**Hand-over note: rotating automated microplate hotel**

I visited a screening laboratory whose robot arm runs out of plates and tips overnight. They want a rotating automated storage hotel on the bench beside it. Operators fill removable racks at the front, and the arm collects single items at the back.

**Items**
- ANSI/SLAS 1 footprint (127.76 x 85.48 mm), up to 60 mm high and 300 g
- At least 50 items on board with one rack away for washing, each reachable in any order

**Handing over**
- Any item at the rear transfer point within 20 s
- Located there within ±0.5 mm, 150 to 250 mm above the bench, with the long sides free for the arm's gripper

**Room**
- 700 mm wide, 850 mm deep including the transfer point, 1,000 mm high, cords excluded
- Only the front is open to people; the back belongs to the arm
- 70 kg at most without items, since it is carried in by hand

**Racks**
- Out without tools, with a pull of at most 60 N when full
- Autoclave at 121 °C and dry oven at 160 °C

**Running**
- Room air, 15 to 35 °C; wiped with 70 % ethanol; spills must stay off the electrics
- A power cut must not let a carried item drop
- Mains 100 to 240 V through an IEC 60320 C14 inlet; commands over RS-232 on a nine-pin D-sub

**Business**
- 100 a year
- They will pay about €20,000, so our works cost must stay under €8,000
- We build it ourselves as a sheet-metal and machining shop for instruments. A special tool has to pay for itself within a year's output. Our tumbler takes nothing longer than 300 mm, so edges on larger pieces are hand work.

## Design

## Fifty items with a rack missing

A 60 mm box needs room to be lifted off its ledges, so the levels stand 69 mm apart. With one rack out, eight places of seven levels hold 49, and nine places of six hold 48. Nine places of seven hold 56, or 63 when complete.

Nine also fill the circle. The racks' inner side flanges stand 150 mm from the axis and reach 52.5 mm to each side. At 40° a place, half the space is 150 x tan 20° = 54.6 mm. Ten places would leave 48.7 mm.

A full rack weighs about 13 N empty plus 7 x 3 N, so 34 N. The worst imbalance is five full racks side by side: 34 N x 2.88 x 0.2 m = 19.6 N m on the turntable.

## Where the handler stands

A lift, a swivel and a sliding shovel fetch the item. The swivel axis stands 355 mm from the turntable's axis. Directly behind it, the transfer nest would end about 865 mm from the front, over the limit. Turned into the right rear corner, at 43.5°, it ends at 755 mm, fittings included. The price is a swivel that turns 133.5° between rack and station.

| Choice | Taken | Rejected, and why |
|---|---|---|
| Handler | rear corner | directly behind: 865 mm deep |
| Pick-up | shovel from below | side gripper: the racks leave 0.76 mm beside a plate, and it needs a fifth motor |
| Turntable drive | belt round the rim, 17:1 | motor on the hub: one 1.8° step is 7.8 mm at the index radius; a precision gearbox strains the cost aim |
| Lift screw | 12 mm lead with brake | 3 mm lead: 2,000 rpm for 100 mm/s |
| Deck and platter | 12 mm aluminium | steel of equal stiffness, 8.4 mm: about 15 kg more, 75 kg in all |

## Turning nine racks and stopping true

The platter is 522 mm across. It hangs from a hub on two 6004 bearings, 76 mm apart on a fixed spindle. The imbalance loads each with 19.6 / 0.076 = 258 N. The 20 mm spindle sees 19,600 / 785 = 25 MPa.

The belt grips the plain rim by friction, so it creeps. Two sensors watch opposite edges of two windows in the platter, and a slip of 0.25 mm either way trips one. Aluminium wedges fill the belt's two nips, because a hand can reach them through the hood's opening.

## Racks that come off and go back right

Each foot drops over a 96 x 12 mm key. Leads of 2.5 mm on the key and 1.5 mm in the slot catch a rack that is 4 mm aside. A sprung ball in the key holds the foot down; it stays on the machine, out of the autoclave. A rack set the wrong way round stands 6 mm high on a pin.

The racks are all metal: aluminium ends, 1 mm stainless sides and back, riveted stainless ledges. The ledges' legs lie outside the walls, so a box has 68.2 mm of clear height. Plates lie between the back strip and 2 mm nibs, 128.5 mm apart.

## Lifting, and holding when the power fails

The top level is 414 mm above the lowest. At 100 mm/s (500 rpm) the trip up and back takes 8.3 s; at half that speed it would use most of the 20 s.

So fast a screw can run back. The handler weighs less than 30 N with an item: 30 x 12 / 2π = 57 N mm at most, without friction. A brake of 60 N mm would have 5% to spare, too little for a hanging load, which asks for twice the torque: 2 x 57 = 114 N mm. The motor's power-off brake holds 120 N mm, and friction helps it. With its brake the motor is at most 86 mm long, so it ends 7 mm above the plug in the pan's floor.

## Reaching under a plate

The shovel enters 4 mm under the plate, rises 8 mm and carries it 2 mm over the nibs. Its 66 mm width passes between the ledges with 2.5 mm a side. Four embossed lips hold the plate endways, and two guides on the table centre it sideways.

Fully out, the tipping moment is 3 N x 171 + 1.7 N x 155 + 1 N x 78 = 855 N mm. The swivel's two 6901 bearings are 14 mm apart, so each takes about 61 N. A lock nut removes their play.

## Setting down within half a millimetre

The nest pocket is 128.3 x 86.0 mm, which leaves 0.27 mm a side. Leads at 30° from upright guide the plate in. Only the corners have posts, so the long sides are open to the gripper. The nest's bracket bolts to the deck's rear edge, the same plate that carries lift and turntable.

## Keeping liquid from the electrics

Supply and board lie in the base pan under the front cover. A foam strip seals the front cover against the deck, a tray closes the opening into which the handler sinks, and the supply stands on 7 mm spacers. Inlet, switch and serial socket are on the front corners, since the back is the arm's.

## How each family is made

| Pieces | Material | Process and what it asks |
|---|---|---|
| Pan, front cover, hood, roof | steel DC01 | laser, brake, powder coat; pan corners and roof seam welded; bend reliefs; edges brushed by hand |
| Rear panel, hatch cover | steel DC01 | laser, edges chamfered on the router, held by their screw holes; powder coat |
| Rack sides and backs | stainless 304 | laser, brake, polish |
| Ledges | stainless 304 | stamped: 6,300 of each hand a year have to pay for two small dies |
| Shovel | stainless 304 | turret punched, lips embossed |
| Platter, deck | aluminium 6061-T6 | routed from plate, anodised; threads in a jig |
| Rack ends, keys, nip guards, column brace and head, lift plate, arm, table, plate guides, nest | aluminium 6061-T6 | milled; round inside corners |
| Column, station bracket | aluminium 6061-T6 | sawn bar and angle, then machined |
| Hub, its cap and spacer, bearing cup | aluminium 6061-T6 | turned |
| Spindle, swivel shaft | stainless 303 | turned |
| Wheel, rack; pinions | brass C360; stainless 303 | hobbed, the rack milled; module 0.8 |
| Drip tray | PP V0 | formed over one simple tool |
| Motor and chain brackets, blanking plate | steel DC01 | laser, tumbled; only the motor bracket is bent; zinc or powder coat |
| Controller board | FR4 | four layers, placed and soldered |

Motors, linear guides, bearings, belt, sensors, supply, inlet and switch are bought.

## Order of assembly

1. Fit the electrics in the pan.
2. Build spindle, lift motor, column and tray on the deck, and screw it to the pan. Slide the front cover under its edge.
3. Run the finished handler onto rail and screw; fit the column head.
4. Fit hub and platter, then motor, belt and guards.
5. Fit hood, station and rear panel. Set the deck's sensors through the rear hatch and close it.
6. Set the racks on their keys, teach the positions and cycle every level.

## Check against the brief

| Target | Verdict |
|---|---|
| 50 items, one rack out | met: 56 |
| SLAS footprint, 60 mm high, 300 g | sizes met: 0.76 mm a side in the racks, 4.2 mm free above a lifted box, 3 mm between the shovel and a box below; 300 g to be tested |
| 20 s | to be tested; the lift takes 8.3 s |
| ±0.5 mm at transfer | met: 0.27 mm, or 0.4 mm with the smallest plate that SLAS allows (0.25 mm under size) |
| 150 to 250 mm high, sides free | met: 182 mm |
| 700 x 850 x 1,000 mm | 630 x 763 x 883 mm without the front door, shovel and feet fully out; to be checked with the door, for which 87 mm of depth and 70 mm of width are left |
| 70 kg without items | estimated 60 kg without the front door; to be weighed with it (63 items of 300 g make it 79 kg) |
| Rack pull 60 N | estimated 34 + 18 N for the catch = 52 N; to be tested |
| 121 °C and 160 °C | not shown yet: the racks are all metal, but the threadlocker on their screws must be rated for 160 °C and steam, and the bare aluminium ends tested over repeated cycles |
| No drop on power cut | the brake holds 120 N mm against a load of 57, and 114 is needed; to be tested |
| Spills, ethanol, 15 to 35 °C | to be tested |
| Mains and serial | met: C14 inlet, 100 to 240 V supply, nine-pin RS-232 socket |
| €8,000 | not costed; rim belt, stock sections and few tools serve it. Works cost, and whether the ledge dies and the tray's tool pay back within a year, have to be worked out before release |

Trade-offs I accept: the rear opening has no shutter. The rim drive depends on its sensors. The short swivel bearing adds an estimated 0.1 mm to the shovel's sag. The catch makes the first millimetre of a rack's lift the heaviest.

I don't accept that the lift can press down with 0.3 x 2π / 0.012 + 30 = 187 N before friction, and the racks can turn, while a hand is inside. The racks stand out in front of the hood, so a bowed door with its own roof must close round them, with a safety switch that cuts the power to all four motors and to the lift's brake, so that it grips; whether the turntable then stops before a hand gets there has to be tested, and the door adds to the estimated 60 kg.

Still missing from the model below are the front door and its switch: no release without them. The door's hinge and latch, its gap to the turning racks and the circuit that cuts the power have to be worked out.

design.py (build123d, millimetres) builds the pieces and their assembly, and ends with product, the parts list, where each made piece names the folder of its shop programs. Its other words: bodies: what moves as one, the first standing still; joins: how the copies of a body hold; joints: a tree, each at 0 in the pose drawn; holds_by: the pair that keeps a setting, or hand, or load; stops: copies that meet at the end of a range; couples: gears, screws, belts and cables; followers: pushed along until they touch; springs: their two ends; cables: drawn only; order: each copy with the way it comes from, and how far; show: about six seconds of the product at work; in_place: wound, tied or threaded where it sits; carries: the load of its use; yearly: how many are made in a year; spec: the ratings, loads, sizes and flows of such a product; turn: leaves its place by turning. Part 1 of 3:

FILE: design.py
"""Microplate carousel hotel: nine stackers on a platter, and a lift, swivel and shovel under the hood."""
from math import acos, asin, cos, degrees, pi, radians, sin, tan

from build123d import *


UP, DOWN, LEFT, RIGHT, FRONT, BACK = (0, 0, 1), (0, 0, -1), (-1, 0, 0), (1, 0, 0), (0, -1, 0), (0, 1, 0)
ON, UNDER = (Align.CENTER, Align.CENTER, Align.MIN), (Align.CENTER, Align.CENTER, Align.MAX)
PITCH = {2: 0.4, 2.5: 0.45, 3: 0.5, 4: 0.7, 5: 0.8, 6: 1, 8: 1.25, 10: 1.5, 12: 1.75, 16: 2}
CLEAR = {2: 2.4, 2.5: 2.9, 3: 3.4, 4: 4.5, 5: 5.5, 6: 6.6}
HEAD = {2: 3.8, 2.5: 4.5, 3: 5.5, 4: 7, 5: 8.5, 6: 10}
COUNTERBORE = {2.5: 6, 5: 10}
CLINCH = {3: 4.2, 4: 5.4, 5: 6.4}
PRESS, PIN_PRESS = 0.01, 0.02  # a seat is so much under its bearing, or its pin


def polar(r, angle, about=(0, 0)):
    return about[0] + r * cos(radians(angle)), about[1] + r * sin(radians(angle))


def grid(dx, dy, about=(0, 0)):
    return [(about[0] + i * dx / 2, about[1] + j * dy / 2) for i in (-1, 1) for j in (-1, 1)]


def pair(x, *ys):
    return [(side * x, y) for side in (-1, 1) for y in ys]


# Labware: ANSI/SLAS 1 and 2 (SBS) plate
PLATE_L, PLATE_W, PLATE_H = 127.76, 85.48, 14.35

# Base; heights are from the bench
HALF_W, HALF_D, SHEET = 315, 305, 1.5
FOOT_H, PAN_TOP, KNEE, SLOPE = 28, 126, 100, 25
PANEL_X, PAN_FLANGE, LIP_TOP, GAP = 267, 25, 60, 0.4
FLOOR, COVER_TOP = FOOT_H + SHEET, PAN_TOP + SHEET
CORNER_FLANGE, COVER_RIB = -262, 30  # the corner panels reach back under the cover's ears; a rib stiffens its rear edge
FEET = grid(570, 572)
COVER_SCREWS, FRONT_SCREWS = pair(300, -275, -122), pair(161, 50)
INLET, INLET_PITCH, WELD_NUT_HOLE = (-290.5, 61), 36, 4.5  # IEC 60320 C14 with fuse drawer; weld nuts behind it
SERIAL, SERIAL_PITCH, SERIAL_CUTOUT, SERIAL_HOLE = (292, 80), 25, (20.5, 11.4), 3.2  # nine-pin D-sub, mounted from behind
PLUG, BLANK = (292, 60), (292, 42)
INLET_SCREWS = [(INLET[0] + side * INLET_PITCH / 2, INLET[1]) for side in (-1, 1)]
JACK_SCREWS, BLANK_STUDS = ([(x + side * SERIAL_PITCH / 2, z) for side in (-1, 1)] for x, z in (SERIAL, BLANK))
SWITCH = Pos(INLET[0], -HALF_D, KNEE) * Rot(90 - SLOPE, 0, 0) * Pos(0, 14.5)
SUPPLY, SUPPLY_PITCH, SUPPLY_SPACER, REAR_GLAND = (-130, -200), 78, (12, 7), (214, 80)
HATCH, HATCH_SIZE, HATCH_COVER, MOTOR_PORT = (5, 78), (290, 60), (330, 72), 80  # ways in to the deck's sensors and the lift motor
HATCH_SCREWS = grid(310, 40, HATCH)
PAN_EARTHS, COVER_EARTH, CHASSIS_EARTH = [(-250, -250), (-250, -215)], (-43, -180), (-200, -80)  # on pads masked from the coat
SUPPLY_SCREWS = [(SUPPLY[0] + side * SUPPLY_PITCH / 2, SUPPLY[1]) for side in (-1, 1)]
BOARD, BOARD_SIZE, BOARD_HOLES, STANDOFF = (130, -200), (150, 100, 1.6), (140, 90), 10
BOARD_TOP = FOOT_H + STANDOFF + BOARD_SIZE[2]
MOTOR_PLUGS = [(-50 + 28 * k, 42) for k in range(4)]
SENSOR_PLUGS = [(-52 + 15 * k, -42) for k in range(8)]
POWER_PLUG, SERIAL_PLUG, ENCODER_PLUG, BRAKE_PLUG, PLUG_H = (-68, 20), (68, -20), (55, 42), (68, 20), 7

CHASSIS_T, CHASSIS_FRONT, CHASSIS_BACK = 12, -100, HALF_D + 2  # its rear edge stands proud of the covers, to seat the station
LAP, SEAL = (11, 3.5), (624, 6, 3)  # the cover runs on under the chassis, and squeezes a foam strip there by a third
DECK = PAN_TOP + CHASSIS_T
CHASSIS_SCREWS = pair(303, -84, 70, 285)
HOOD_TOP, DOOR_TOP, SKEW, POST_R, POST_L, REVEAL = 880, 800, 21, 240, -286, 7
HOOD_LEFT = CHASSIS_FRONT + (POST_R - POST_L) * tan(radians(SKEW))
HOOD_H, HOOD_BACK, HOOD_FLANGE = HOOD_TOP - SHEET - DECK, HALF_D - SHEET, 20
HOOD_SCREWS = [(-303, 155), (-303, 250), (303, -45), (303, 155)]
PANEL_SCREWS, ROOF_SCREW = pair(303, 180, 510, 840), (0, 868)
GATE_W, GATE_Z = 136, (165, 357)

# Carousel
CENTRE, PLACES, FIRST_PLACE = (-43, -40), 9, -105.5
STEP = 360 / PLACES
PLATTER_R, PLATTER_T, PLATTER_Z, BELT_R, BELT_W, BELT_T = 261, 12, 146, 259, 9, 2
PLATTER_TOP, BELT_Z = PLATTER_Z + PLATTER_T, PLATTER_Z + (PLATTER_T - BELT_W) / 2
INDEX_R, INDEX_WINDOW, GROOVE_W = 248, (10, 19), BELT_W + 0.5
HOME_R, HOME_ANGLE, HOME_D = 190, 4.5 * STEP, 12
HUB_SCREWS = [polar(39, 45 + 90 * k) for k in range(4)]
HUB_BEARING, HUB_SEATS, HUB_SHOULDER, HUB_BORE, HUB_MOUTH, HUB_H, CAP_T = (20, 42, 12), (2, 78), (36, 2), 27, 43, 117, 5
HUB = [(50, PLATTER_T), (92, 9), (60, HUB_H - PLATTER_T - 9)]  # turned pieces: diameter and length of each step
CAP = [(HUB_MOUTH - 0.1, 5), (HUB[2][0], CAP_T)]  # a dust cap that lifts off for the hub's nut
SPACER_L, INNER_SPACER = HUB_SEATS[1] - HUB_SEATS[0] - HUB_BEARING[2], (25, 21)  # the hub's bore keeps it in line for the spindle
SPINDLE = [(16, 23), (19.97, CHASSIS_T - 1), (44, 6), (25, 4), (19.99, 87), (12, 21)]
HUB_BEARINGS, SPANNER_HOLES, SPANNER_D = [PLATTER_Z + z for z in HUB_SEATS], [(0, -17.5), (0, 17.5)], 4  # a pin spanner holds the spindle
KEY, KEY_X, KEY_PITCH, KEY_LEAD, SLOT_LEAD = (96, 12, 9), -13, 56, 2.5, 1.5  # the two leads catch a stacker that is 4 mm aside
KEY_SLOT, KEY_RELIEF = (KEY[0] + 0.3, KEY[1] + 0.2), 6
KEY_PIN, KEY_PIN_AT, KEY_PIN_HOLE = (4, 18), (35, 22), (7, 6.5)  # a stacker that is the wrong way round stands on this pin
CATCH, CATCH_Z, CATCH_BALL, CATCH_SEAT = (4, 11), 4, 3, 2.4  # a sprung ball in the key's inner end holds the foot down
DRIVE_R, DRIVE_ANGLE, PULLEY_D, DRIVE_Z, DRIVE_T = 305, 120, 29.8, 168, 3
DRIVE, DRIVE_SCREWS = Pos(*CENTRE) * Rot(0, 0, DRIVE_ANGLE) * Pos(DRIVE_R, 0), [(53, -18), (53, 18)]
WRAP = degrees(acos((BELT_R - PULLEY_D / 2) / DRIVE_R))
GUARD_X, GUARD_H, GUARD_GAP, GUARD_HOLES = (62, 135), 20, 1.5, [(110, 248), (126, 245)]  # wedges that fill the belt's two nips
GUARDS = [Pos(*CENTRE, DECK + GUARD_H / 2) * Rot(0, 0, DRIVE_ANGLE + side * WRAP - 90) * Rot(0, 90 - 90 * side, 0) for side in (1, -1)]
GUARD_SCREWS = [tuple((guard * Pos(hole)).position)[:2] for guard in GUARDS for hole in GUARD_HOLES]
NEMA11, NEMA8 = (28, 23, 22, 2.5, 4), (20, 16, 15, 2, 2.5)  # side, hole pitch, pilot, thread and its depth
NEMA23, MOTOR_FLANGE = (57, 47.14, 38.1, 5, None), 5  # plain holes through a flange

# Stacker: x points outward from the middle of its sides
STACKER_R, STACKER_H, STACKER_W, STACKER_FRONT, STACKER_BACK = 200, 544, 87, 50, -80  # an SBS plate has 0.76 a side
END_T, TAIL_W, WALL, WALL_FLANGE, BACK_W = 8, 66, 1, 9, 30
LEVELS, LEVEL_PITCH, FIRST_LEVEL = 7, 69, 24
LEDGE_Z = [FIRST_LEVEL + LEVEL_PITCH * k for k in range(LEVELS)]
LEDGE_BACK, LEDGE_T, LEDGE_REACH, LEDGE_LEG = -44, 0.8, 8, (58, 16)
NIB_X, NIB_H, NIB_ANGLE = STACKER_BACK + 128.5, 2, 60  # an SBS plate lies between the back and the nibs
RIVET_X, RIVET_DROP, RIVET_HOLE, RIVET_SINK = (-18, 18), 10, 3.1, 4.3  # domed outside; their tails are flush inside
WINDOW_W, BAND, TOP_WINDOW = 74, (-17, -2), (501, 523)
SIDE_SCREWS = [(x, z) for x in (-40, 0, 40) for z in (END_T / 2, STACKER_H - END_T / 2)]
BACK_SCREWS = pair(7, END_T / 2, STACKER_H - END_T / 2)
GRIP, GRIP_X = (62, 24), (15, -45)
PLATE_X = STACKER_BACK + 64

# Lift
SWIVEL_R, SWIVEL_ANGLE = 355, 43.5
SWIVEL = polar(SWIVEL_R, SWIVEL_ANGLE, CENTRE)
COLUMN, COLUMN_SIZE, COLUMN_SCREW_Y = (283, 55), (20, 100, 627), (-35, 0, 35)
COLUMN_FACE, COLUMN_FRONT, COLUMN_TOP = COLUMN[0] - COLUMN_SIZE[0] / 2, COLUMN[1] - COLUMN_SIZE[1] / 2, DECK + COLUMN_SIZE[2]
COLUMN_SCREWS = [(COLUMN[0], COLUMN[1] + y) for y in COLUMN_SCREW_Y]
COLUMN_PINS, COLUMN_PIN = [(COLUMN[0], COLUMN[1] + y / 2) for y in COLUMN_SCREW_Y[::2]], (6, 20)
BRACE, BRACE_SCREWS = (65, 10, 200), [(COLUMN[0], DECK + z) for z in (30, 180)]  # its screws are tightened with the column set upright
BRACE_FOOT = (COLUMN[0] - 45, COLUMN_FRONT - BRACE[1] / 2)
RAIL_Y, RAIL_Z, CARRIAGE_Z, RAIL_SEAT = 85, 445, 210, (1, 15.5)  # the rail is pushed against its seat's rear edge
RAIL_X = COLUMN_FACE + RAIL_SEAT[0]
RAIL = dict(w=15, h=15, length=600, pitch=60, screw=4, seat=9.7, block=(61, 34, 28), holes=(26, 26), depth=5)  # profile rail, size 15
# Tr12x12, four starts: 100 mm/s at 500 rpm. At its 0.3 N m the motor stalls under 140 N, the handler's weight included
LEAD_SCREW, LEAD, STARTS, NUT_PCD, LIFT_MOTOR_L = (248, 35), 12, 4, 32, 86
NUT_SCREWS = [polar(NUT_PCD / 2, 45 + 90 * k, LEAD_SCREW) for k in range(4)]
# At 0 the shovel carries a plate over the lowest level's nibs, at -8 it passes under one, and at -11 the home sensor trips
LIFT_RANGE, BUMPER_H, HEAD_T, HEAD_BEARING, HEAD_LIP = (-12, 470), 3, 10, (8, 22, 7), 19
ARM_Z, ARM_T, ARM_R, ARM_HOLES = DECK + BUMPER_H - LIFT_RANGE[0], 10, 36, (16, 14)
ARM_TOP = ARM_Z + ARM_T
UPRIGHT = (10, 40, COLUMN_TOP - BUMPER_H - LIFT_RANGE[1] - ARM_TOP)
UPRIGHT_X = RAIL_X - RAIL["block"][2] - UPRIGHT[0] / 2
UPRIGHT_SCREWS = [(UPRIGHT_X, RAIL_Y + y) for y in (-12, 12)]
LOW_BUMPER, LIFT_SENSOR, CHAIN_GLAND, MOTOR_GLAND = (222, 105), (235, 112), (255, -30), (-120, 275)
LARGE_SENSOR, SMALL_SENSOR = (8, 30), (5, 26)  # threaded barrels; their gaps are set, then locked by a nut
INDEX_EDGE = degrees((INDEX_WINDOW[1] / 2 - 0.25) / INDEX_R)  # two sensors watch opposite edges of two windows: a slip of 0.25 trips one
CAROUSEL_SENSORS = [polar(r, SWIVEL_ANGLE + angle, CENTRE)
                    for r, angle in ((INDEX_R, STEP / 2 - INDEX_EDGE), (INDEX_R, 1.5 * STEP + INDEX_EDGE), (HOME_R, STEP / 2))]
WELL, WELL_SIZE = (SWIVEL[0] - 11, SWIVEL[1] - 17), (80, 92)  # the swivel's cup, motor and leads sink through the chassis, into a drip tray
TRAY, TRAY_T, TRAY_FLANGE, TRAY_HOLES, TRAY_DRAFT = (84, 96, 30), 2, (110, 122), (98, 110), 4
CHAIN_END, CHAIN_Z, CHAIN_LOOP, CHAIN_PITCH = (18, 18, 30), (425, 200), 455, 14
CHAIN_X, CHAIN_T, CHAIN_BRACKET_Z = UPRIGHT_X - (UPRIGHT[0] + CHAIN_END[0]) / 2, 3, (-15, 15)

# Swivel and shovel, with x along the shovel
MODULE, WHEEL_TEETH, PINION_TEETH, GEAR_T, BACKLASH = 0.8, 90, 17, 4, 0.04
SWIVEL_MOTOR = (SWIVEL[0], SWIVEL[1] - MODULE * (WHEEL_TEETH + PINION_TEETH) / 2)
SWIVEL_RANGE, STOP_R, STOP_ANGLE, STOP_PIN, STOP_GROOVE = (-138, 3), 28, -66.5, 4, 5
GROOVE_DEPTH, FLAG_R, FLAG_D, FACING = 4, 30, 6, SWIVEL_ANGLE + 180
SWIVEL_BEARING, CUP_LIP, CUP_RIB, CUP_PILOT = (12, 24, 6), 21.5, 8, 2  # the upper bearing stands out of the cup, and centres it in the arm
BEARING_STACK, PILOT_ROOM = 2 * SWIVEL_BEARING[2] + CUP_RIB, 0.2  # back to back on the cup's rib; the lock nut is run up until their play is gone
CUP = [(46, BEARING_STACK - CUP_PILOT)]
CUP_SCREWS, WHEEL_SCREWS = [polar(19, 90 + 120 * k) for k in range(3)], grid(14, 17)
SHAFT, SHAFT_BORE, WHEEL_BORE, KEY_WAY = [(10, 17), (11.99, BEARING_STACK - 1), (15.5, 4), (28, 5), (9.98, 3.5)], 6, 10, 4
PINION, SWIVEL_BORE, SHOVEL_BORE = [(11, 5), (MODULE * (PINION_TEETH + 2), GEAR_T)], 5, 4
WHEEL_Z = ARM_Z + CUP_PILOT + SHAFT[2][1] + SHAFT[3][1]
TABLE_R, TABLE_W, TABLE_T, TABLE_Z, TABLE_GROOVE = 91, 102, 6, WHEEL_Z + GEAR_T, 2.5
TABLE_TOP = TABLE_Z + TABLE_T
SLIDE = dict(w=9, h=6.5, length=187, pitch=20, screw=3, seat=3, block=(29, 20, 10), holes=(10, 15), depth=3)  # miniature rail, size 9
SLIDE_SCREWS = [(x, 0) for x in (-80, -40, 40, 80)]
STROKE, OVERRUN, STOP_Y, STOP_POST, PINION_Y = 155, 1.5, -18, (5, 12), 21
SHOVEL_RANGE = (-OVERRUN, STROKE + OVERRUN)  # the working ends are taught, inside the stops
SLIDER_X, CARRIED_X = -STROKE / 2, SWIVEL_R - STACKER_R - PLATE_X - STROKE
RACK, RACK_Y, RACK_GAPS = (170, 10, 6), PINION_Y + MODULE * PINION_TEETH / 2, 67
RACK_SCREWS = [(x, 32.5) for x in (-65, 65)]
SHOVEL_X, SHOVEL_W, SHOVEL_T, SHOVEL_CORNER, FORK_X, FORK_W = (-90, 92), 66, 2, 3, 76, 34
SHOVEL_Z, SHOVEL_NOTCH, SHOVEL_HOLE = TABLE_TOP + SLIDE["block"][2], (-81.5, -22), 3.1  # the notch uncovers the home sensor after 1.5 mm
LIP_D, LIP_H, LIPS = 3, 2, grid(135.4, 50, (CARRIED_X, 0))  # an SBS plate lies between them, with 0.3 at each end
FENCE, FENCE_GAP, FENCE_FLARE, FENCE_PITCH = (116, 8, 20), 86.1, (10, 2), 92  # and between two guides on the table, with 0.3 a side
FENCE_Y = (FENCE_GAP + FENCE[1]) / 2
EYE, EYE_D, TABLE_SENSORS, SENSOR_EYE = (50, -25), 7, [(-66, -26), (36, -26)], 14
LEAD_HOLE, LEAD_GROOVE, LEAD_BUSH = (0, -28), 8.5, [(8, TABLE_T - TABLE_GROOVE), (10, 1)]
LEAD_POST, POST_H, ARM_CLIP = (-62, -45), 40, (219, 98)
CLIP_T, CLIP_EYE, TIE_Z = 1, (8, 0, 4.2), 32

# Transfer station: an angle bracket on the chassis
NEST, NEST_SIZE, NEST_POCKET = (SWIVEL[0], SWIVEL[1] + CARRIED_X + STROKE), (104, 139), (86, 128.3)
NEST_Z, NEST_BASE, CHANNEL = PLATTER_TOP + FIRST_LEVEL, 17, (68, 11)
GUIDE_H, GUIDE_LEAD, GUIDE_SLOPE, GUIDE_GAP = 5, 2, 30, 90  # four corner posts; their leads slope 30 degrees from upright
NEST_RELIEF, NEST_SCREWS, ANGLE = 6, grid(40, 20, (NEST[0], HALF_D + 30)), (50, 6)
STATION_SCREWS = [(NEST[0] + x, DECK - CHASSIS_T / 2) for x in (-35, 35)]


# Features

def facing(origin, way):
    return Plane(origin, z_dir=way).location


def on_z(points, z, way=UP):
    return [facing((x, y, z), way) for x, y in points]


def on_y(points, y, way):
    return [facing((x, y, z), way) for x, z in points]


def on_x(points, x, way):
    return [facing((x, y, z), way) for y, z in points]


def holes(places, d, depth=None):
    with Locations(*places):
        Hole(d / 2, depth)


def tapped(places, d, depth):
    holes(places, d, depth)
    holes(places, round(d - PITCH[d], 2), depth + 2 * PITCH[d])


def counterbored(places, d):
    with Locations(*places):
        CounterBoreHole(CLEAR[d] / 2, COUNTERBORE[d] / 2, d + 0.5)


def countersunk(places, d):
    with Locations(*places):
        CounterSinkHole(CLEAR[d] / 2, 1.12 * d, counter_sink_angle=90)


def block(x, y, z, mode=Mode.ADD):
    """A box between two values on each axis."""
    with Locations((min(x), min(y), min(z))):
        Box(*(abs(b - a) for a, b in (x, y, z)), align=Align.MIN, mode=mode)


def folded(plane, points, t, span, right=False):
    """Sheet of thickness t with inside radii of t, left of the line (or right), between two offsets of the plane."""
    way = [(Vector(b) - Vector(a)).normalized() for a, b in zip(points, points[1:])]
    side = [Vector(-w.Y, w.X) * (-1 if right else 1) for w in way]
    middle = [Vector(p) + (a + b) * (t / 2 / (1 + a.dot(b))) for p, a, b in zip(points, side[:1] + side, side + side[-1:])]
    with BuildSketch(plane.offset(min(span))) as section:
        with BuildLine():
            FilletPolyline(*middle, radius=1.5 * t)
        trace(line_width=t)
    extrude(section.sketch, max(span) - min(span), plane.z_dir)


def turned(steps, z=0):
    for d, length in steps:
        with Locations((0, 0, z)):
            Cylinder(d / 2, length, align=ON)
        z += length


def rod(steps, z=0, bore=0):
    with BuildPart() as part:
        turned(steps, z)
        if bore:
            holes([(0, 0)], bore)
    return part.part


def gear(teeth):
    """Involute spur gear, 20 degrees, a tooth on +x."""
    r = MODULE * teeth / 2
    base, root, tip = r * cos(radians(20)), r - 1.25 * MODULE, r + MODULE
    involute = lambda at: tan(acos(min(1, base / at))) - acos(min(1, base / at))
    flank = [(at, degrees((pi * MODULE / 2 - BACKLASH) / 2 / r + involute(r) - involute(at))) for at in (root, r, tip)]
    with BuildSketch() as tooth:
        with BuildLine():
            left, right = (ThreePointArc(*(polar(at, side * half) for at, half in flank)) for side in (-1, 1))
            Line(left @ 1, right @ 1)
            Polyline(left @ 0, (root - MODULE, 0), right @ 0)
        make_face()
    with BuildSketch() as outline:
        Circle(root)
        with PolarLocations(0, teeth):
            add(tooth.sketch)
    return outline.sketch


def slope(z):
    return -HALF_D + (z - KNEE) * tan(radians(SLOPE)), z


# Base

def make_pan():
    """Its four corner seams are welded shut and ground, so the side walls hold the corner panels."""
    relief, flange_y = 3 * SHEET, CORNER_FLANGE + GAP
    inner_x, inner_y, end_x = HALF_W - relief, HALF_D - relief, HALF_W - SHEET - GAP
    with BuildPart() as pan:
        half = [(HALF_W, FOOT_H), (HALF_W, PAN_TOP), (HALF_W - PAN_FLANGE, PAN_TOP)]
        folded(Plane.XZ, [(-x, z) for x, z in half[::-1]] + half, SHEET, (-HALF_D, HALF_D))
        block((-HALF_W, HALF_W), (-HALF_D, flange_y), (PAN_TOP - relief, PAN_TOP), Mode.SUBTRACT)
        for side in (-1, 1):
            block((side * (HALF_W - SHEET), side * HALF_W), (-HALF_D, flange_y - SHEET), (KNEE, PAN_TOP))
        with BuildSketch(Plane.YZ):
            Polygon(slope(KNEE), slope(DECK), (-HALF_D, DECK), align=None)
        extrude(amount=HALF_W, both=True, mode=Mode.SUBTRACT)
        for side in (-1, 1):
            block((-HALF_W, HALF_W), (side * inner_y, side * HALF_D), (FOOT_H, FOOT_H + relief), Mode.SUBTRACT)
        folded(Plane.YZ, [(0, FOOT_H), (HALF_D, FOOT_H), (HALF_D, PAN_TOP - relief)], SHEET, (-inner_x, inner_x))
        block((-end_x, end_x), (HALF_D - SHEET, HALF_D), (FOOT_H + relief, PAN_TOP - relief))
        block((-HALF_W + PAN_FLANGE + GAP, HALF_W - PAN_FLANGE - GAP), (HALF_D - SHEET, HALF_D), (KNEE, PAN_TOP))
        folded(Plane.YZ, [(-HOOD_BACK, LIP_TOP), (-HOOD_BACK, FOOT_H), (0, FOOT_H)], SHEET, (-PANEL_X + 2, PANEL_X - 2))
        for side in (-1, 1):  # the corner panels, and reliefs beside the lip
            panel = [(CORNER_FLANGE, PAN_TOP), slope(PAN_TOP), slope(KNEE), (-HALF_D, FOOT_H + relief)]
            folded(Plane.YZ, panel, SHEET, (side * PANEL_X, side * end_x))
            folded(Plane.YZ, [panel[-1], (-HALF_D, FOOT_H), (0, FOOT_H)], SHEET, (side * PANEL_X, side * inner_x))
            block((side * (PANEL_X - 2), side * PANEL_X), (-HALF_D, -inner_y + SHEET), (FOOT_H, KNEE), Mode.SUBTRACT)
        for places, d in ((on_z(CHASSIS_SCREWS, PAN_TOP), CLINCH[5]), (on_z(COVER_SCREWS, PAN_TOP), CLINCH[4]),
                          (on_y(FRONT_SCREWS, -HOOD_BACK, FRONT), CLINCH[4]), (on_z(FEET, FLOOR), CLEAR[6]),
                          (on_z(grid(*BOARD_HOLES, BOARD), FLOOR), CLINCH[3]), (on_z(SUPPLY_SCREWS, FLOOR), CLEAR[3]),
                          (on_z(PAN_EARTHS, FLOOR), 4), (on_y([REAR_GLAND], HALF_D, BACK), 12.3), (on_y([PLUG], -HALF_D, FRONT), 6.5),
                          (on_y(INLET_SCREWS, -HALF_D, FRONT), WELD_NUT_HOLE), (on_y(JACK_SCREWS + BLANK_STUDS, -HALF_D, FRONT), SERIAL_HOLE),
                          (on_y(HATCH_SCREWS, HALF_D, BACK), CLINCH[4]), (on_z([LEAD_SCREW], FLOOR), MOTOR_PORT)):
            holes(places, d, 2 * SHEET)
        with BuildSketch(Plane.XZ.offset(HALF_D)) as ports:
            with Locations(SERIAL, BLANK):
                Trapezoid(*SERIAL_CUTOUT, 80, rotation=180)
            fillet(ports.vertices(), 2)
            with Locations(INLET):
                RectangleRounded(27.5, 31.5, 2)
        with BuildSketch(Plane.XZ.offset(-HOOD_BACK)), Locations(HATCH):
            RectangleRounded(*HATCH_SIZE, 8)
        with BuildSketch(Plane(SWITCH)):
            Rectangle(19.2, 12.9)
        with BuildSketch(Plane.XY.offset(FLOOR)), Locations((0, -130), (0, 100)), GridLocations(30, 0, 13, 1):
            SlotOverall(30, 4, rotation=90)  # vents
        extrude(amount=-SHEET, mode=Mode.SUBTRACT)
    return pan.part


def make_front_cover():
    half, rib, ear = PANEL_X - GAP, CHASSIS_FRONT + LAP[0] - GAP, slope(COVER_TOP)[0]
    rear = rib - 3 * SHEET
    with BuildPart() as cover:
        with BuildSketch(Plane.XY.offset(PAN_TOP)):
            with Locations((0, (rear + ear) / 2)):
                RectangleRounded(2 * HALF_W, rear - ear, 3)
            with Locations((0, ear)):
                Rectangle(2 * (half + SHEET), 6, mode=Mode.SUBTRACT)
        extrude(amount=SHEET)
        folded(Plane.YZ, [(rib, COVER_TOP - COVER_RIB), (rib, COVER_TOP), slope(COVER_TOP), slope(KNEE), (-HALF_D, FOOT_H)], SHEET, (-half, half))
        holes(on_z(COVER_SCREWS, COVER_TOP) + on_y(FRONT_SCREWS, -HALF_D, FRONT), CLEAR[4] + 0.5, SHEET)
        holes(on_z([COVER_EARTH], COVER_TOP), 4, SHEET)
    return cover.part


def make_hatch_cover():
    with BuildPart() as cover:
        with BuildSketch(Plane.XZ.offset(-HALF_D)), Locations(HATCH):
            RectangleRounded(*HATCH_COVER, 3)
        extrude(amount=-SHEET)
        holes(on_y(HATCH_SCREWS, HALF_D, BACK), CLEAR[4] + 0.5)
    return cover.part


def make_blanking_plate():
    with BuildPart() as plate:
        with BuildSketch():
            RectangleRounded(35, 17, 3)
        extrude(amount=SHEET)
        holes(pair(SERIAL_PITCH / 2, 0), 3)
    return plate.part


def make_board():
    with BuildPart() as board:
        Box(*BOARD_SIZE, align=ON)
        holes(grid(*BOARD_HOLES), 3.2)
    return board.part


def make_chassis():
    with BuildPart() as chassis:
        block((-HALF_W, HALF_W), (CHASSIS_FRONT, CHASSIS_BACK), (PAN_TOP, DECK))
        fillet(chassis.edges().filter_by(Axis.Z), 2)
        block((-HALF_W, HALF_W), (CHASSIS_FRONT, CHASSIS_FRONT + LAP[0]), (PAN_TOP, PAN_TOP + LAP[1]), Mode.SUBTRACT)
        with BuildSketch(Plane.XY.offset(PAN_TOP)), Locations(WELL):
            RectangleRounded(*WELL_SIZE, 9)
        extrude(amount=CHASSIS_T, mode=Mode.SUBTRACT)
        counterbored(on_z(CHASSIS_SCREWS, DECK), 5)
        for points, d in (([CENTRE], 20), ([LEAD_SCREW], NEMA23[2] + 0.3), (COLUMN_SCREWS, CLEAR[6]), ([CHAIN_GLAND], 16), ([MOTOR_GLAND], 12),
                          (HOOD_SCREWS + grid(NEMA23[1], NEMA23[1], LEAD_SCREW) + [CHASSIS_EARTH] + GUARD_SCREWS + grid(*TRAY_HOLES, WELL), 4),
                          ([DRIVE * Pos(p) for p in DRIVE_SCREWS], 6), (CAROUSEL_SENSORS + [LIFT_SENSOR], LARGE_SENSOR[0]),
                          (COLUMN_PINS, COLUMN_PIN[0] - PIN_PRESS), ([BRACE_FOOT], CLEAR[5])):
            holes(points, d, DECK)
        tapped(on_y(STATION_SCREWS, CHASSIS_BACK, BACK), 5, 12)
    return chassis.part


def tray_form(wall, flange):
    """The tray's inside, upside down on a plate; with a wall, its outside."""
    with BuildPart() as form:
        with BuildSketch(Plane.XY.offset(wall)):
            RectangleRounded(TRAY[0] + 2 * wall, TRAY[1] + 2 * wall, 12 + wall)
        extrude(amount=TRAY[2], taper=TRAY_DRAFT)
        with Locations((0, 0, wall)):
            Box(*flange, wall + 5, align=UNDER)
        fillet(form.faces().filter_by(Plane.XY).sort_by(Axis.Z)[1].inner_wires()[0].edges(), 5 - wall)
        fillet(form.edges().group_by(Axis.Z)[-1], 6 + wall)
    return form.part


def make_drip_tray():
    with BuildPart() as tray:
        add(tray_form(TRAY_T, TRAY_FLANGE))
        add(tray_form(0, TRAY_FLANGE), mode=Mode.SUBTRACT)
        holes(grid(*TRAY_HOLES), CLEAR[4] + 0.5)
    return tray.part


def hood_plan():
    return [(-HALF_W, HOOD_BACK), (-HALF_W, HOOD_LEFT), (POST_L, HOOD_LEFT), (POST_R, CHASSIS_FRONT), (HALF_W, CHASSIS_FRONT), (HALF_W, HOOD_BACK)]


def make_hood():
    flange, relief = HALF_W - HOOD_FLANGE, 3 * SHEET
    with BuildPart() as hood:
        folded(Plane.XY, [(-flange, HOOD_BACK), *hood_plan(), (flange, HOOD_BACK)], SHEET, (DECK, DECK + HOOD_H))
        with Locations(Pos((POST_L + POST_R) / 2, (HOOD_LEFT + CHASSIS_FRONT) / 2, DECK) * Rot(0, 0, -SKEW)):
            Box((POST_R - POST_L) / cos(radians(SKEW)) - 2 * REVEAL, 4 * SHEET, DOOR_TOP - DECK, align=ON, mode=Mode.SUBTRACT)
        for side, screws in ((-1, HOOD_SCREWS[:2]), (1, HOOD_SCREWS[2:])):  # foot flanges
            span = (screws[0][1] - 12, screws[1][1] + 12)
            block((side * flange, side * HALF_W), (span[0] - SHEET, span[1] + SHEET), (DECK, DECK + relief), Mode.SUBTRACT)
            folded(Plane.XZ, [(side * flange, DECK), (side * HALF_W, DECK), (side * HALF_W, DOOR_TOP)], SHEET, [-y for y in span], side < 0)
        holes(on_z(HOOD_SCREWS, DECK), CLEAR[4] + 1, SHEET)
        holes(on_y(PANEL_SCREWS, HOOD_BACK, BACK), CLINCH[4], SHEET)
    return hood.part


def make_roof():
    half, edge = HALF_W - HOOD_FLANGE - 2, HOOD_BACK - 3 * SHEET
    with BuildPart() as roof:
        with BuildSketch(Plane.XY.offset(HOOD_TOP - SHEET)) as plan:
            Polygon(*hood_plan(), align=None)
            fillet(plan.vertices(), 2 * SHEET)
            with Locations((0, HOOD_BACK)):
                Rectangle(2 * (half + SHEET), 2 * (HOOD_BACK - edge), mode=Mode.SUBTRACT)
        extrude(amount=SHEET)
        folded(Plane.YZ, [(HOOD_BACK, HOOD_TOP - HOOD_FLANGE), (HOOD_BACK, HOOD_TOP), (HOOD_LEFT, HOOD_TOP)], SHEET, (-half, half))
        holes(on_y([ROOF_SCREW], HOOD_BACK, BACK), CLINCH[4], SHEET)
    return roof.part


def make_rear_panel():
    with BuildPart() as panel:
        with BuildSketch(Plane.XZ.offset(-HALF_D)):
            with Locations((0, (DECK + HOOD_TOP) / 2)):
                RectangleRounded(2 * HALF_W, HOOD_TOP - DECK, 2)
            with Locations((SWIVEL[0], sum(GATE_Z) / 2)):
                RectangleRounded(GATE_W, GATE_Z[1] - GATE_Z[0], 5, mode=Mode.SUBTRACT)
        extrude(amount=SHEET)
        holes(on_y(PANEL_SCREWS + [ROOF_SCREW], HALF_D, BACK), CLEAR[4] + 1)
    return panel.part


# Carousel

def make_spindle():
    with BuildPart() as spindle:
        turned(SPINDLE, -SPINDLE[0][1] - SPINDLE[1][1])
        circles = spindle.edges().filter_by(GeomType.CIRCLE).group_by(Axis.Z)
        chamfer([circles[0][0], circles[-1][0], circles[-2].sort_by(SortBy.RADIUS)[-1]], 1.3)
        holes(SPANNER_HOLES, SPANNER_D)
    return spindle.part


def make_hub():
    """A bearing goes in from each end, against a shoulder that touches only its outer ring."""
    top, upper = on_z([(0, 0)], HUB_H), HUB_H - HUB_SEATS[1]
    with BuildPart() as hub:
        turned(HUB)
        holes([(0, 0)], HUB_BORE)
        for end, depth in (([(0, 0)], HUB_SEATS[0] + HUB_BEARING[2]), (top, upper)):
            holes(end, HUB_BEARING[1] - PRESS, depth)
            holes(end, HUB_SHOULDER[0], depth + HUB_SHOULDER[1])
        holes(top, HUB_MOUTH, upper - HUB_BEARING[2])
        chamfer([hub.faces().sort_by(Axis.Z)[end].inner_wires()[0].edge() for end in (0, -1)], 1)
        holes(HUB_SCREWS, CLEAR[5])
    return hub.part


def make_inner_spacer():
    return rod([(INNER_SPACER[0], SPACER_L)], 0, INNER_SPACER[1])


def make_hub_cap():
    with BuildPart() as cap:
        turned(CAP, -CAP[0][1])
        ends = cap.edges().filter_by(GeomType.CIRCLE).sort_by(Axis.Z)
        chamfer([ends[0], ends[-1]], 1)
    return cap.part


def make_platter():
    with BuildPart() as platter:
        land = (PLATTER_T - GROOVE_W) / 2
        turned([(2 * PLATTER_R, land), (2 * BELT_R, GROOVE_W), (2 * PLATTER_R, land)])
        with BuildSketch(), PolarLocations(INDEX_R, PLACES, STEP / 2):
            RectangleRounded(*INDEX_WINDOW, 3.5)
        extrude(amount=PLATTER_T, mode=Mode.SUBTRACT)
        holes([(0, 0)], HUB[0][0] + 0.05)
        tapped(on_z(HUB_SCREWS, PLATTER_T), 5, 8.5)
        holes([polar(HOME_R, HOME_ANGLE)], HOME_D)
        tapped(on_z([polar(STACKER_R + KEY_X + side * KEY_PITCH / 2, STEP * k) for k in range(PLACES) for side in (-1, 1)], PLATTER_T), 3, 8.5)
        holes([Rot(0, 0, STEP * k) * Pos(STACKER_R, 0) * Pos(KEY_PIN_AT) for k in range(PLACES)], KEY_PIN[0] - PIN_PRESS)
    return platter.part


def make_key():
    with BuildPart() as key:
        Box(*KEY, align=ON)
        chamfer(key.edges().group_by(Axis.Z)[-1], KEY_LEAD)
        countersunk(on_z(pair(KEY_PITCH / 2, 0), KEY[2]), 3)
        holes(on_x([(0, CATCH_Z)], -KEY[0] / 2, LEFT), CATCH[0] - PIN_PRESS, CATCH[1] + 2)
    return key.part


def make_nip_guard():
    """Its origin is the carousel's axis, and x runs along the belt's free span."""
    with BuildPart() as guard:
        block(GUARD_X, (0, BELT_R - GUARD_GAP), (-GUARD_H / 2, GUARD_H / 2))
        Cylinder(PLATTER_R + GUARD_GAP, GUARD_H, mode=Mode.SUBTRACT)
        fillet(guard.edges().filter_by(Axis.Z), 1)
        holes(GUARD_HOLES, CLEAR[4])
    return guard.part


def make_motor_bracket():
    with BuildPart() as bracket:
        folded(Plane.XZ, [(-30, DRIVE_Z), (37, DRIVE_Z), (37, DECK + DRIVE_T), (66, DECK + DRIVE_T)], DRIVE_T, (-30, 30), True)
        holes([(0, 0)], NEMA23[2] + 0.3, DRIVE_Z)
        holes(grid(NEMA23[1], NEMA23[1]), CLEAR[4], DRIVE_Z)
        with BuildSketch(Plane.XY.offset(DECK)), Locations(*DRIVE_SCREWS):
            SlotCenterToCenter(5, CLEAR[6])  # it slides here to tension the belt
        extrude(amount=DRIVE_T, mode=Mode.SUBTRACT)
    return bracket.part


# Stacker

def end_plate():
    with BuildPart() as plate:
        half = [(STACKER_BACK, TAIL_W / 2), (-STACKER_FRONT, STACKER_W / 2), (STACKER_FRONT, STACKER_W / 2)]
        with BuildSketch():
            Polygon(*[(x, -y) for x, y in half], *half[::-1], align=None)
        extrude(amount=END_T)
        sides, back = SIDE_SCREWS[::2], BACK_SCREWS[::2]
        tapped(on_y(sides, STACKER_W / 2, BACK) + on_y(sides, -STACKER_W / 2, FRONT) + on_x(back, STACKER_BACK, LEFT), 3, 6.5)
    return plate.part


def make_stacker_foot():
    with BuildPart() as foot:
        add(end_plate())
        with Locations((KEY_X, 0)):
            Box(*KEY_SLOT, END_T, align=ON, mode=Mode.SUBTRACT)
        chamfer(foot.faces().sort_by(Axis.Z)[0].inner_wires()[0].edges(), SLOT_LEAD)
        holes(grid(*KEY_SLOT, (KEY_X, 0)), KEY_RELIEF)
        holes([KEY_PIN_AT], *KEY_PIN_HOLE)
        holes(on_x([(0, CATCH_Z)], STACKER_BACK, LEFT), CATCH_SEAT, KEY_X - STACKER_BACK)
    return foot.part


def make_stacker_top():
    with BuildPart() as top:
        add(end_plate())
        with BuildSketch(), Locations(*[(x, 0) for x in GRIP_X]):
            SlotOverall(*GRIP, rotation=90)
        extrude(amount=END_T, mode=Mode.SUBTRACT)
    return top.part


def make_stacker_side():
    with BuildPart() as side:
        folded(Plane.XY, [(-STACKER_FRONT, WALL_FLANGE), (-STACKER_FRONT, 0), (STACKER_FRONT, 0), (STACKER_FRONT, WALL_FLANGE)], WALL, (0, STACKER_H))
        with BuildSketch(Plane.XZ):
            for low, high in [(z + BAND[1], z + LEVEL_PITCH + BAND[0]) for z in LEDGE_Z] + [TOP_WINDOW]:
                with Locations((0, (low + high) / 2)):
                    RectangleRounded(WINDOW_W, high - low, 7)
        extrude(amount=-WALL, mode=Mode.SUBTRACT)
        holes(on_y(SIDE_SCREWS, 0, FRONT), CLEAR[3], WALL)
        with Locations(*on_y([(x, z - RIVET_DROP) for x in RIVET_X for z in LEDGE_Z], 0, FRONT)):
            CounterSinkHole(RIVET_HOLE / 2, RIVET_SINK / 2, 2 * WALL, 90)
    return side.part


def make_stacker_back():
    with BuildPart() as back:
        folded(Plane.XY, [(-WALL_FLANGE, -BACK_W / 2), (0, -BACK_W / 2), (0, BACK_W / 2), (-WALL_FLANGE, BACK_W / 2)], WALL, (0, STACKER_H))
        holes(on_x(BACK_SCREWS, 0, RIGHT), CLEAR[3], WALL)
        holes(on_x([(0, STACKER_H / 2 + 148 * (k - 1.5)) for k in range(4)], 0, RIGHT), 5, WALL)
    return back.part


def make_ledge():
    """Its leg lies outside the wall and its shelf reaches in through the window, so a tip box has the level's whole height."""
    out, nib = WALL + LEDGE_T, polar(NIB_H / sin(radians(NIB_ANGLE)), NIB_ANGLE, (NIB_X, 0))
    with BuildPart() as ledge:
        folded(Plane.YZ, [(out, -LEDGE_LEG[1]), (out, 0), (-LEDGE_REACH, 0)], LEDGE_T, (-LEDGE_LEG[0] / 2, LEDGE_LEG[0] / 2))
        folded(Plane.XZ, [nib, (NIB_X, 0), (LEDGE_BACK, 0)], LEDGE_T, (LEDGE_T, LEDGE_REACH))
        holes(on_y([(x, -RIVET_DROP) for x in RIVET_X], 0, BACK), RIVET_HOLE)
    return ledge.part


def make_left_ledge():
    return mirror(make_ledge(), Plane.YZ)


# Lift

def rail_holes(rail):
    count = round(rail["length"] / rail["pitch"])
    return [rail["pitch"] * (k - (count - 1) / 2) for k in range(count)]


def make_column():
    edge = RAIL_Y + RAIL["w"] / 2
    with BuildPart() as column:
        with Locations((*COLUMN, DECK)):
            Box(*COLUMN_SIZE, align=ON)
        block((COLUMN_FACE, RAIL_X), (edge - RAIL_SEAT[1], edge), (DECK, COLUMN_TOP), Mode.SUBTRACT)
        tapped(on_z(COLUMN_SCREWS, DECK, DOWN) + on_z(COLUMN_SCREWS, COLUMN_TOP), 6, 16)
        holes(on_z(COLUMN_PINS, DECK, DOWN), COLUMN_PIN[0] + PIN_PRESS, 12)
        tapped(on_x([(RAIL_Y, RAIL_Z + z) for z in rail_holes(RAIL)], RAIL_X, LEFT), 4, 12)
        tapped(on_y([(COLUMN[0], CHAIN_Z[0] + z) for z in CHAIN_BRACKET_Z], COLUMN_FRONT, FRONT), 4, 9)
        tapped(on_y(BRACE_SCREWS, COLUMN_FRONT, FRONT), 5, 12)
    return column.part


def make_column_brace():
    back = COLUMN_FACE + COLUMN_SIZE[0]
    toe, top = back - BRACE[0], DECK + BRACE[2]
    with BuildPart() as brace:
        with BuildSketch(Plane.XZ.offset(-COLUMN_FRONT)) as outline:
            Polygon((toe, DECK), (back, DECK), (back, top), (COLUMN_FACE, top), (toe, DECK + 20), align=None)
            fillet(outline.vertices(), 2)
        extrude(amount=BRACE[1])
        holes(on_y(BRACE_SCREWS, COLUMN_FRONT, FRONT), CLEAR[5])
        tapped(on_z([BRACE_FOOT], DECK, DOWN), 5, 12)
    return brace.part


def make_column_head():
    with BuildPart() as head:
        block((UPRIGHT_X - UPRIGHT[0] / 2, COLUMN_FACE + COLUMN_SIZE[0]), (COLUMN_FRONT, COLUMN_FRONT + COLUMN_SIZE[1]), (0, HEAD_T))
        fillet(head.edges().filter_by(Axis.Z), 2)
        holes(COLUMN_SCREWS, CLEAR[6])
        with Locations((*LEAD_SCREW, HEAD_T)):
            CounterBoreHole(HEAD_LIP / 2, (HEAD_BEARING[1] - PRESS) / 2, HEAD_BEARING[2])  # bearing 608
    return head.part


def make_chain_bracket():
    with BuildPart() as bracket:
        left, right = CHAIN_X - CHAIN_END[0] / 2, COLUMN_FACE + COLUMN_SIZE[0]
        with BuildSketch(), Locations(((left + right) / 2, 0)):
            RectangleRounded(right - left, 46, 3)
        extrude(amount=CHAIN_T)
        holes([(COLUMN[0], z) for z in CHAIN_BRACKET_Z], CLEAR[4])
        holes([(CHAIN_X, side * CHAIN_PITCH / 2) for side in (-1, 1)], 3)
    return bracket.part


def make_lift_plate():
    with BuildPart() as plate:
        with Locations((UPRIGHT_X, RAIL_Y, ARM_TOP)):
            Box(*UPRIGHT, align=ON)
        holes(on_x(grid(*RAIL["holes"], (RAIL_Y, CARRIAGE_Z)), UPRIGHT_X, LEFT), CLEAR[4])
        holes(on_x([(RAIL_Y, CHAIN_Z[1] + side * CHAIN_PITCH / 2) for side in (-1, 1)], UPRIGHT_X, LEFT), 3)
        tapped(on_z(UPRIGHT_SCREWS, ARM_TOP, DOWN), 5, 12)
    return plate.part


def make_lift_arm():
    (x, y), (sx, sy), boss = SWIVEL, LEAD_SCREW, 22
    with BuildPart() as arm:
        with BuildSketch() as plan:
            Polygon((x - ARM_R, y), (x - ARM_R, y - 55), (sx - boss, sy + 25), (sx - boss, sy - boss), (sx + boss, sy - boss),
                    (sx + boss, sy + 25), (x + ARM_R, sy + 35), (x + ARM_R, y), align=None)
            fillet(plan.vertices().sort_by(Axis.Y)[:-2], 8)
            with Locations(SWIVEL):
                Circle(ARM_R)
        extrude(amount=ARM_T)
        with Locations((*SWIVEL, ARM_T)):
            CounterBoreHole(CUP_LIP / 2, SHAFT[3][0] / 2 + 1, 5)
        holes([SWIVEL], SWIVEL_BEARING[1], CUP_PILOT + PILOT_ROOM)
        spare = degrees((STOP_GROOVE - STOP_PIN) / 2 / STOP_R)
        with BuildSketch(Plane.XY.offset(ARM_T)):  # the stop pin's groove
            with BuildLine(mode=Mode.PRIVATE) as way:
                CenterArc(SWIVEL, STOP_R, FACING + STOP_ANGLE + SWIVEL_RANGE[0] + spare, SWIVEL_RANGE[1] - SWIVEL_RANGE[0] - 2 * spare)
            SlotArc(way.edge(), STOP_GROOVE)
        extrude(amount=-GROOVE_DEPTH, mode=Mode.SUBTRACT)
        holes([SWIVEL_MOTOR], ARM_HOLES[0])
        with Locations((x - ARM_R / 2, SWIVEL_MOTOR[1], ARM_T)):  # a hexagon key reaches the pinion's set screw here
            Box(ARM_R, KEY_WAY, KEY_WAY, align=UNDER, mode=Mode.SUBTRACT)
        holes([SWIVEL_MOTOR], NEMA11[2] + 0.1, 2.5)
        counterbored(on_z(grid(NEMA11[1], NEMA11[1], SWIVEL_MOTOR), ARM_T), 2.5)
        countersunk(on_z(UPRIGHT_SCREWS, 0, DOWN), 5)
        for points, d in (([LEAD_SCREW], ARM_HOLES[1]), (NUT_SCREWS, 4), ([(x + u, y + v) for u, v in CUP_SCREWS] + [ARM_CLIP], 3),
                          ([polar(FLAG_R, FACING, SWIVEL)], 5)):
            holes(points, d)
    return arm.part


# Swivel and shovel

def make_bearing_cup():
    """A bearing is pressed in from each end, against a rib that touches only its outer ring."""
    with BuildPart() as cup:
        turned(CUP, -CUP[0][1])
        CounterBoreHole(CUP_LIP / 2, (SWIVEL_BEARING[1] - PRESS) / 2, SWIVEL_BEARING[2] - CUP_PILOT)
        holes(on_z([(0, 0)], -CUP[0][1], DOWN), SWIVEL_BEARING[1] - PRESS, SWIVEL_BEARING[2])
        holes(CUP_SCREWS, CLEAR[3])
    return cup.part


def make_swivel_shaft():
    """The leads to the table and the shovel run up through it."""
    with BuildPart() as shaft:
        turned(SHAFT, -SHAFT[0][1] - SHAFT[1][1])
        chamfer(shaft.edges().sort_by(Axis.Z)[0], 0.8)
        holes([(0, 0)], SHAFT_BORE)
        holes(WHEEL_SCREWS, 3)
    return shaft.part


def make_swivel_wheel():
    with BuildPart() as wheel:
        extrude(gear(WHEEL_TEETH), GEAR_T, UP)
        for points, d in (([(0, 0)], WHEEL_BORE), (WHEEL_SCREWS, CLEAR[3]), ([polar(STOP_R, STOP_ANGLE)], STOP_PIN - PIN_PRESS), ([(FLAG_R, 0)], FLAG_D)):
            holes(points, d)
    return wheel.part


def spur_pinion(bore):
    with BuildPart() as pinion:
        extrude(gear(PINION_TEETH), GEAR_T, UP)
        turned(PINION[:1], -PINION[0][1])
        holes([(0, 0)], bore)
        holes([facing((PINION[0][0] / 2, 0, -PINION[0][1] / 2), RIGHT)], 2.5, PINION[0][0] / 2)
    return pinion.part


def make_swivel_pinion():
    return spur_pinion(SWIVEL_BORE)


def make_shovel_pinion():
    return spur_pinion(SHOVEL_BORE)

def make_table():
    with BuildPart() as table:
        with BuildSketch():
            Circle(TABLE_R)
            Rectangle(2 * TABLE_R + 2, TABLE_W, mode=Mode.INTERSECT)
        extrude(amount=TABLE_T)
        with BuildSketch(Plane.XY.offset(TABLE_T - TABLE_GROOVE)), Locations((0, STOP_Y)):
            SlotOverall(STROKE + 2 * OVERRUN + STOP_POST[0], STOP_POST[0] + 1)  # its ends stop the shovel
        with BuildSketch(), Locations((0, LEAD_HOLE[1] / 2)):
            SlotCenterToCenter(-LEAD_HOLE[1], LEAD_GROOVE, rotation=90)  # it takes the leads from the shaft out beside the rail
        extrude(amount=TABLE_GROOVE, mode=Mode.SUBTRACT)
        countersunk(on_z(WHEEL_SCREWS, TABLE_T), 3)
        threads = SLIDE_SCREWS + TABLE_SENSORS + grid(FENCE_PITCH, 2 * FENCE_Y, (CARRIED_X, 0)) + [LEAD_POST]
        for points, d in (([LEAD_HOLE], LEAD_BUSH[0][0]), (threads, 3), (RACK_SCREWS, CLEAR[3])):
            holes(points, d)
    return table.part


def make_plate_guide():
    """Its flared face looks along -y; it centres a plate that the shovel draws in, and aims one that goes out."""
    (x, y), (run, flare) = (FENCE[0] / 2, FENCE[1] / 2), FENCE_FLARE
    half = [(x - run, -y), (x, flare - y), (x, y)]
    with BuildPart() as guide:
        with BuildSketch() as outline:
            Polygon(*half, *[(-u, v) for u, v in half[::-1]], align=None)
            fillet(outline.vertices(), 2)
        extrude(amount=FENCE[2])
        countersunk(on_z(pair(FENCE_PITCH / 2, 0), FENCE[2]), 3)
    return guide.part


def make_rack():
    with BuildPart() as rack:
        block((-RACK[0] / 2, RACK[0] / 2), (RACK_Y - MODULE, RACK_Y - MODULE + RACK[1]), (0, RACK[2]))
        half = [((pi * MODULE / 2 + BACKLASH) / 2 - y * tan(radians(20)), RACK_Y + y) for y in (-MODULE, 1.25 * MODULE)]
        with BuildSketch(), GridLocations(pi * MODULE, 0, RACK_GAPS, 1):
            Polygon(*half, *[(-x, y) for x, y in half[::-1]], align=None)
        extrude(amount=RACK[2], mode=Mode.SUBTRACT)
        holes(RACK_SCREWS, 3)
    return rack.part


def make_shovel():
    with BuildPart() as shovel:
        block(SHOVEL_X, (-SHOVEL_W / 2, SHOVEL_W / 2), (0, SHOVEL_T))
        chamfer(shovel.edges().filter_by(Axis.Z), SHOVEL_CORNER)
        block((FORK_X, SHOVEL_X[1]), (-FORK_W / 2, FORK_W / 2), (0, SHOVEL_T), Mode.SUBTRACT)  # it passes the stacker's back
        block((SHOVEL_X[0], SHOVEL_NOTCH[0]), (-SHOVEL_W / 2, SHOVEL_NOTCH[1]), (0, SHOVEL_T), Mode.SUBTRACT)
        for z, mode in ((SHOVEL_T, Mode.ADD), (0, Mode.SUBTRACT)):  # embossed lips
            with Locations(*on_z(LIPS, z)):
                Cone(LIP_D / 2 + LIP_H, LIP_D / 2, LIP_H, align=ON, mode=mode)
        motor = (SLIDER_X, PINION_Y)
        for points, d in ((grid(*SLIDE["holes"], (SLIDER_X, 0)), SHOVEL_HOLE), ([motor], NEMA8[2] + 0.2), ([EYE], EYE_D),
                          (grid(NEMA8[1], NEMA8[1], motor), CLEAR[2]), ([(SLIDER_X, STOP_Y)], CLEAR[3])):
            holes(points, d)
    return shovel.part


# Transfer station

def make_station_bracket():
    x, top, (leg, wall) = (NEST[0] - NEST_SIZE[0] / 2, NEST[0] + NEST_SIZE[0] / 2), NEST_Z - NEST_BASE, ANGLE
    with BuildPart() as bracket:
        block(x, (CHASSIS_BACK, CHASSIS_BACK + leg), (top - wall, top))
        block(x, (CHASSIS_BACK, CHASSIS_BACK + wall), (top - leg, top))
        holes(on_y(STATION_SCREWS, CHASSIS_BACK, FRONT), CLEAR[5], wall)
        holes(on_z(NEST_SCREWS, top), 4, wall)
    return bracket.part


def make_nest():
    with BuildPart() as nest:
        with BuildSketch(Plane.XY.offset(-NEST_BASE)):
            RectangleRounded(*NEST_SIZE, 3)
        extrude(amount=NEST_BASE + GUIDE_H)
        Box(*NEST_POCKET, GUIDE_H, align=ON, mode=Mode.SUBTRACT)
        top = nest.faces().sort_by(Axis.Z)[-1]
        chamfer(top.inner_wires()[0].edges(), GUIDE_LEAD, GUIDE_LEAD / tan(radians(GUIDE_SLOPE)), reference=top)
        holes(on_z(grid(*NEST_POCKET), GUIDE_H), NEST_RELIEF, GUIDE_H)
        Box(NEST_SIZE[0], GUIDE_GAP, GUIDE_H, align=ON, mode=Mode.SUBTRACT)  # open to a gripper
        block((-CHANNEL[0] / 2, CHANNEL[0] / 2), (-NEST_SIZE[1], NEST_SIZE[1]), (-CHANNEL[1], GUIDE_H), Mode.SUBTRACT)
        countersunk(on_z([(x - NEST[0], y - NEST[1]) for x, y in NEST_SCREWS], -CHANNEL[1]), 4)
        holes([(0, 0)], 5)
    return nest.part


# Bought parts

def hexagon(flats, height, z=0, mode=Mode.ADD):
    with BuildSketch(Plane.XY.offset(z)) as outline:
        RegularPolygon(flats / 2, 6, major_radius=False)
    extrude(outline.sketch, height, mode=mode)


def cap_screw(d, length):
    with BuildPart() as screw:
        turned([(d, length), (HEAD[d], d)], -length)
        hexagon(0.8 * d, d, 0.45 * d, Mode.SUBTRACT)
    return screw.part


def button_screw(d, length):
    with BuildPart() as screw:
        with BuildSketch(Plane.XZ):
            with BuildLine():
                Polyline((0.39 * d, 0.55 * d), (0, 0.55 * d), (0, -length), (d / 2, -length), (d / 2, 0), (0.95 * d, 0))
                RadiusArc((0.95 * d, 0), (0.39 * d, 0.55 * d), -0.8 * d)
            make_face()
        revolve()
        hexagon(0.63 * d, d, 0.2 * d, Mode.SUBTRACT)
    return screw.part


def flat_screw(d, length):
    with BuildPart() as screw:
        Cone(d / 2, 1.12 * d, 0.62 * d, align=UNDER)
        turned([(d, length)], -length)
        hexagon(0.63 * d, d, -0.44 * d, Mode.SUBTRACT)
    return screw.part


def rivet(d, grip):
    """As set: its tail fills the countersink."""
    with BuildPart() as part:
        with BuildSketch(Plane.XZ):
            with BuildLine():
                Polyline((0.87 * d, 0), (d / 2, 0), (d / 2, (RIVET_SINK - d) / 2 - grip), (RIVET_SINK / 2, -grip), (0, -grip), (0, 0.6 * d))
                TangentArc((0, 0.6 * d), (0.87 * d, 0), tangent=(1, 0))
            make_face()
        revolve()
    return part.part


def catch_body():
    with BuildPart() as part:
        turned([CATCH], -CATCH[1])
        holes([(0, 0)], CATCH_BALL + 0.05, 4)
    return part.part


def nut(d, flats, height, collar=0):
    with BuildPart() as part:
        hexagon(flats, height)
        turned([(0.93 * flats, collar)] if collar else [], height)
        holes([(0, 0)], d)
    return part.part


def clinch_nut(d):
    return rod([(CLINCH[d], 0.9), {4: (7.9, 2), 5: (8.7, 2)}[d]], -0.9, d)
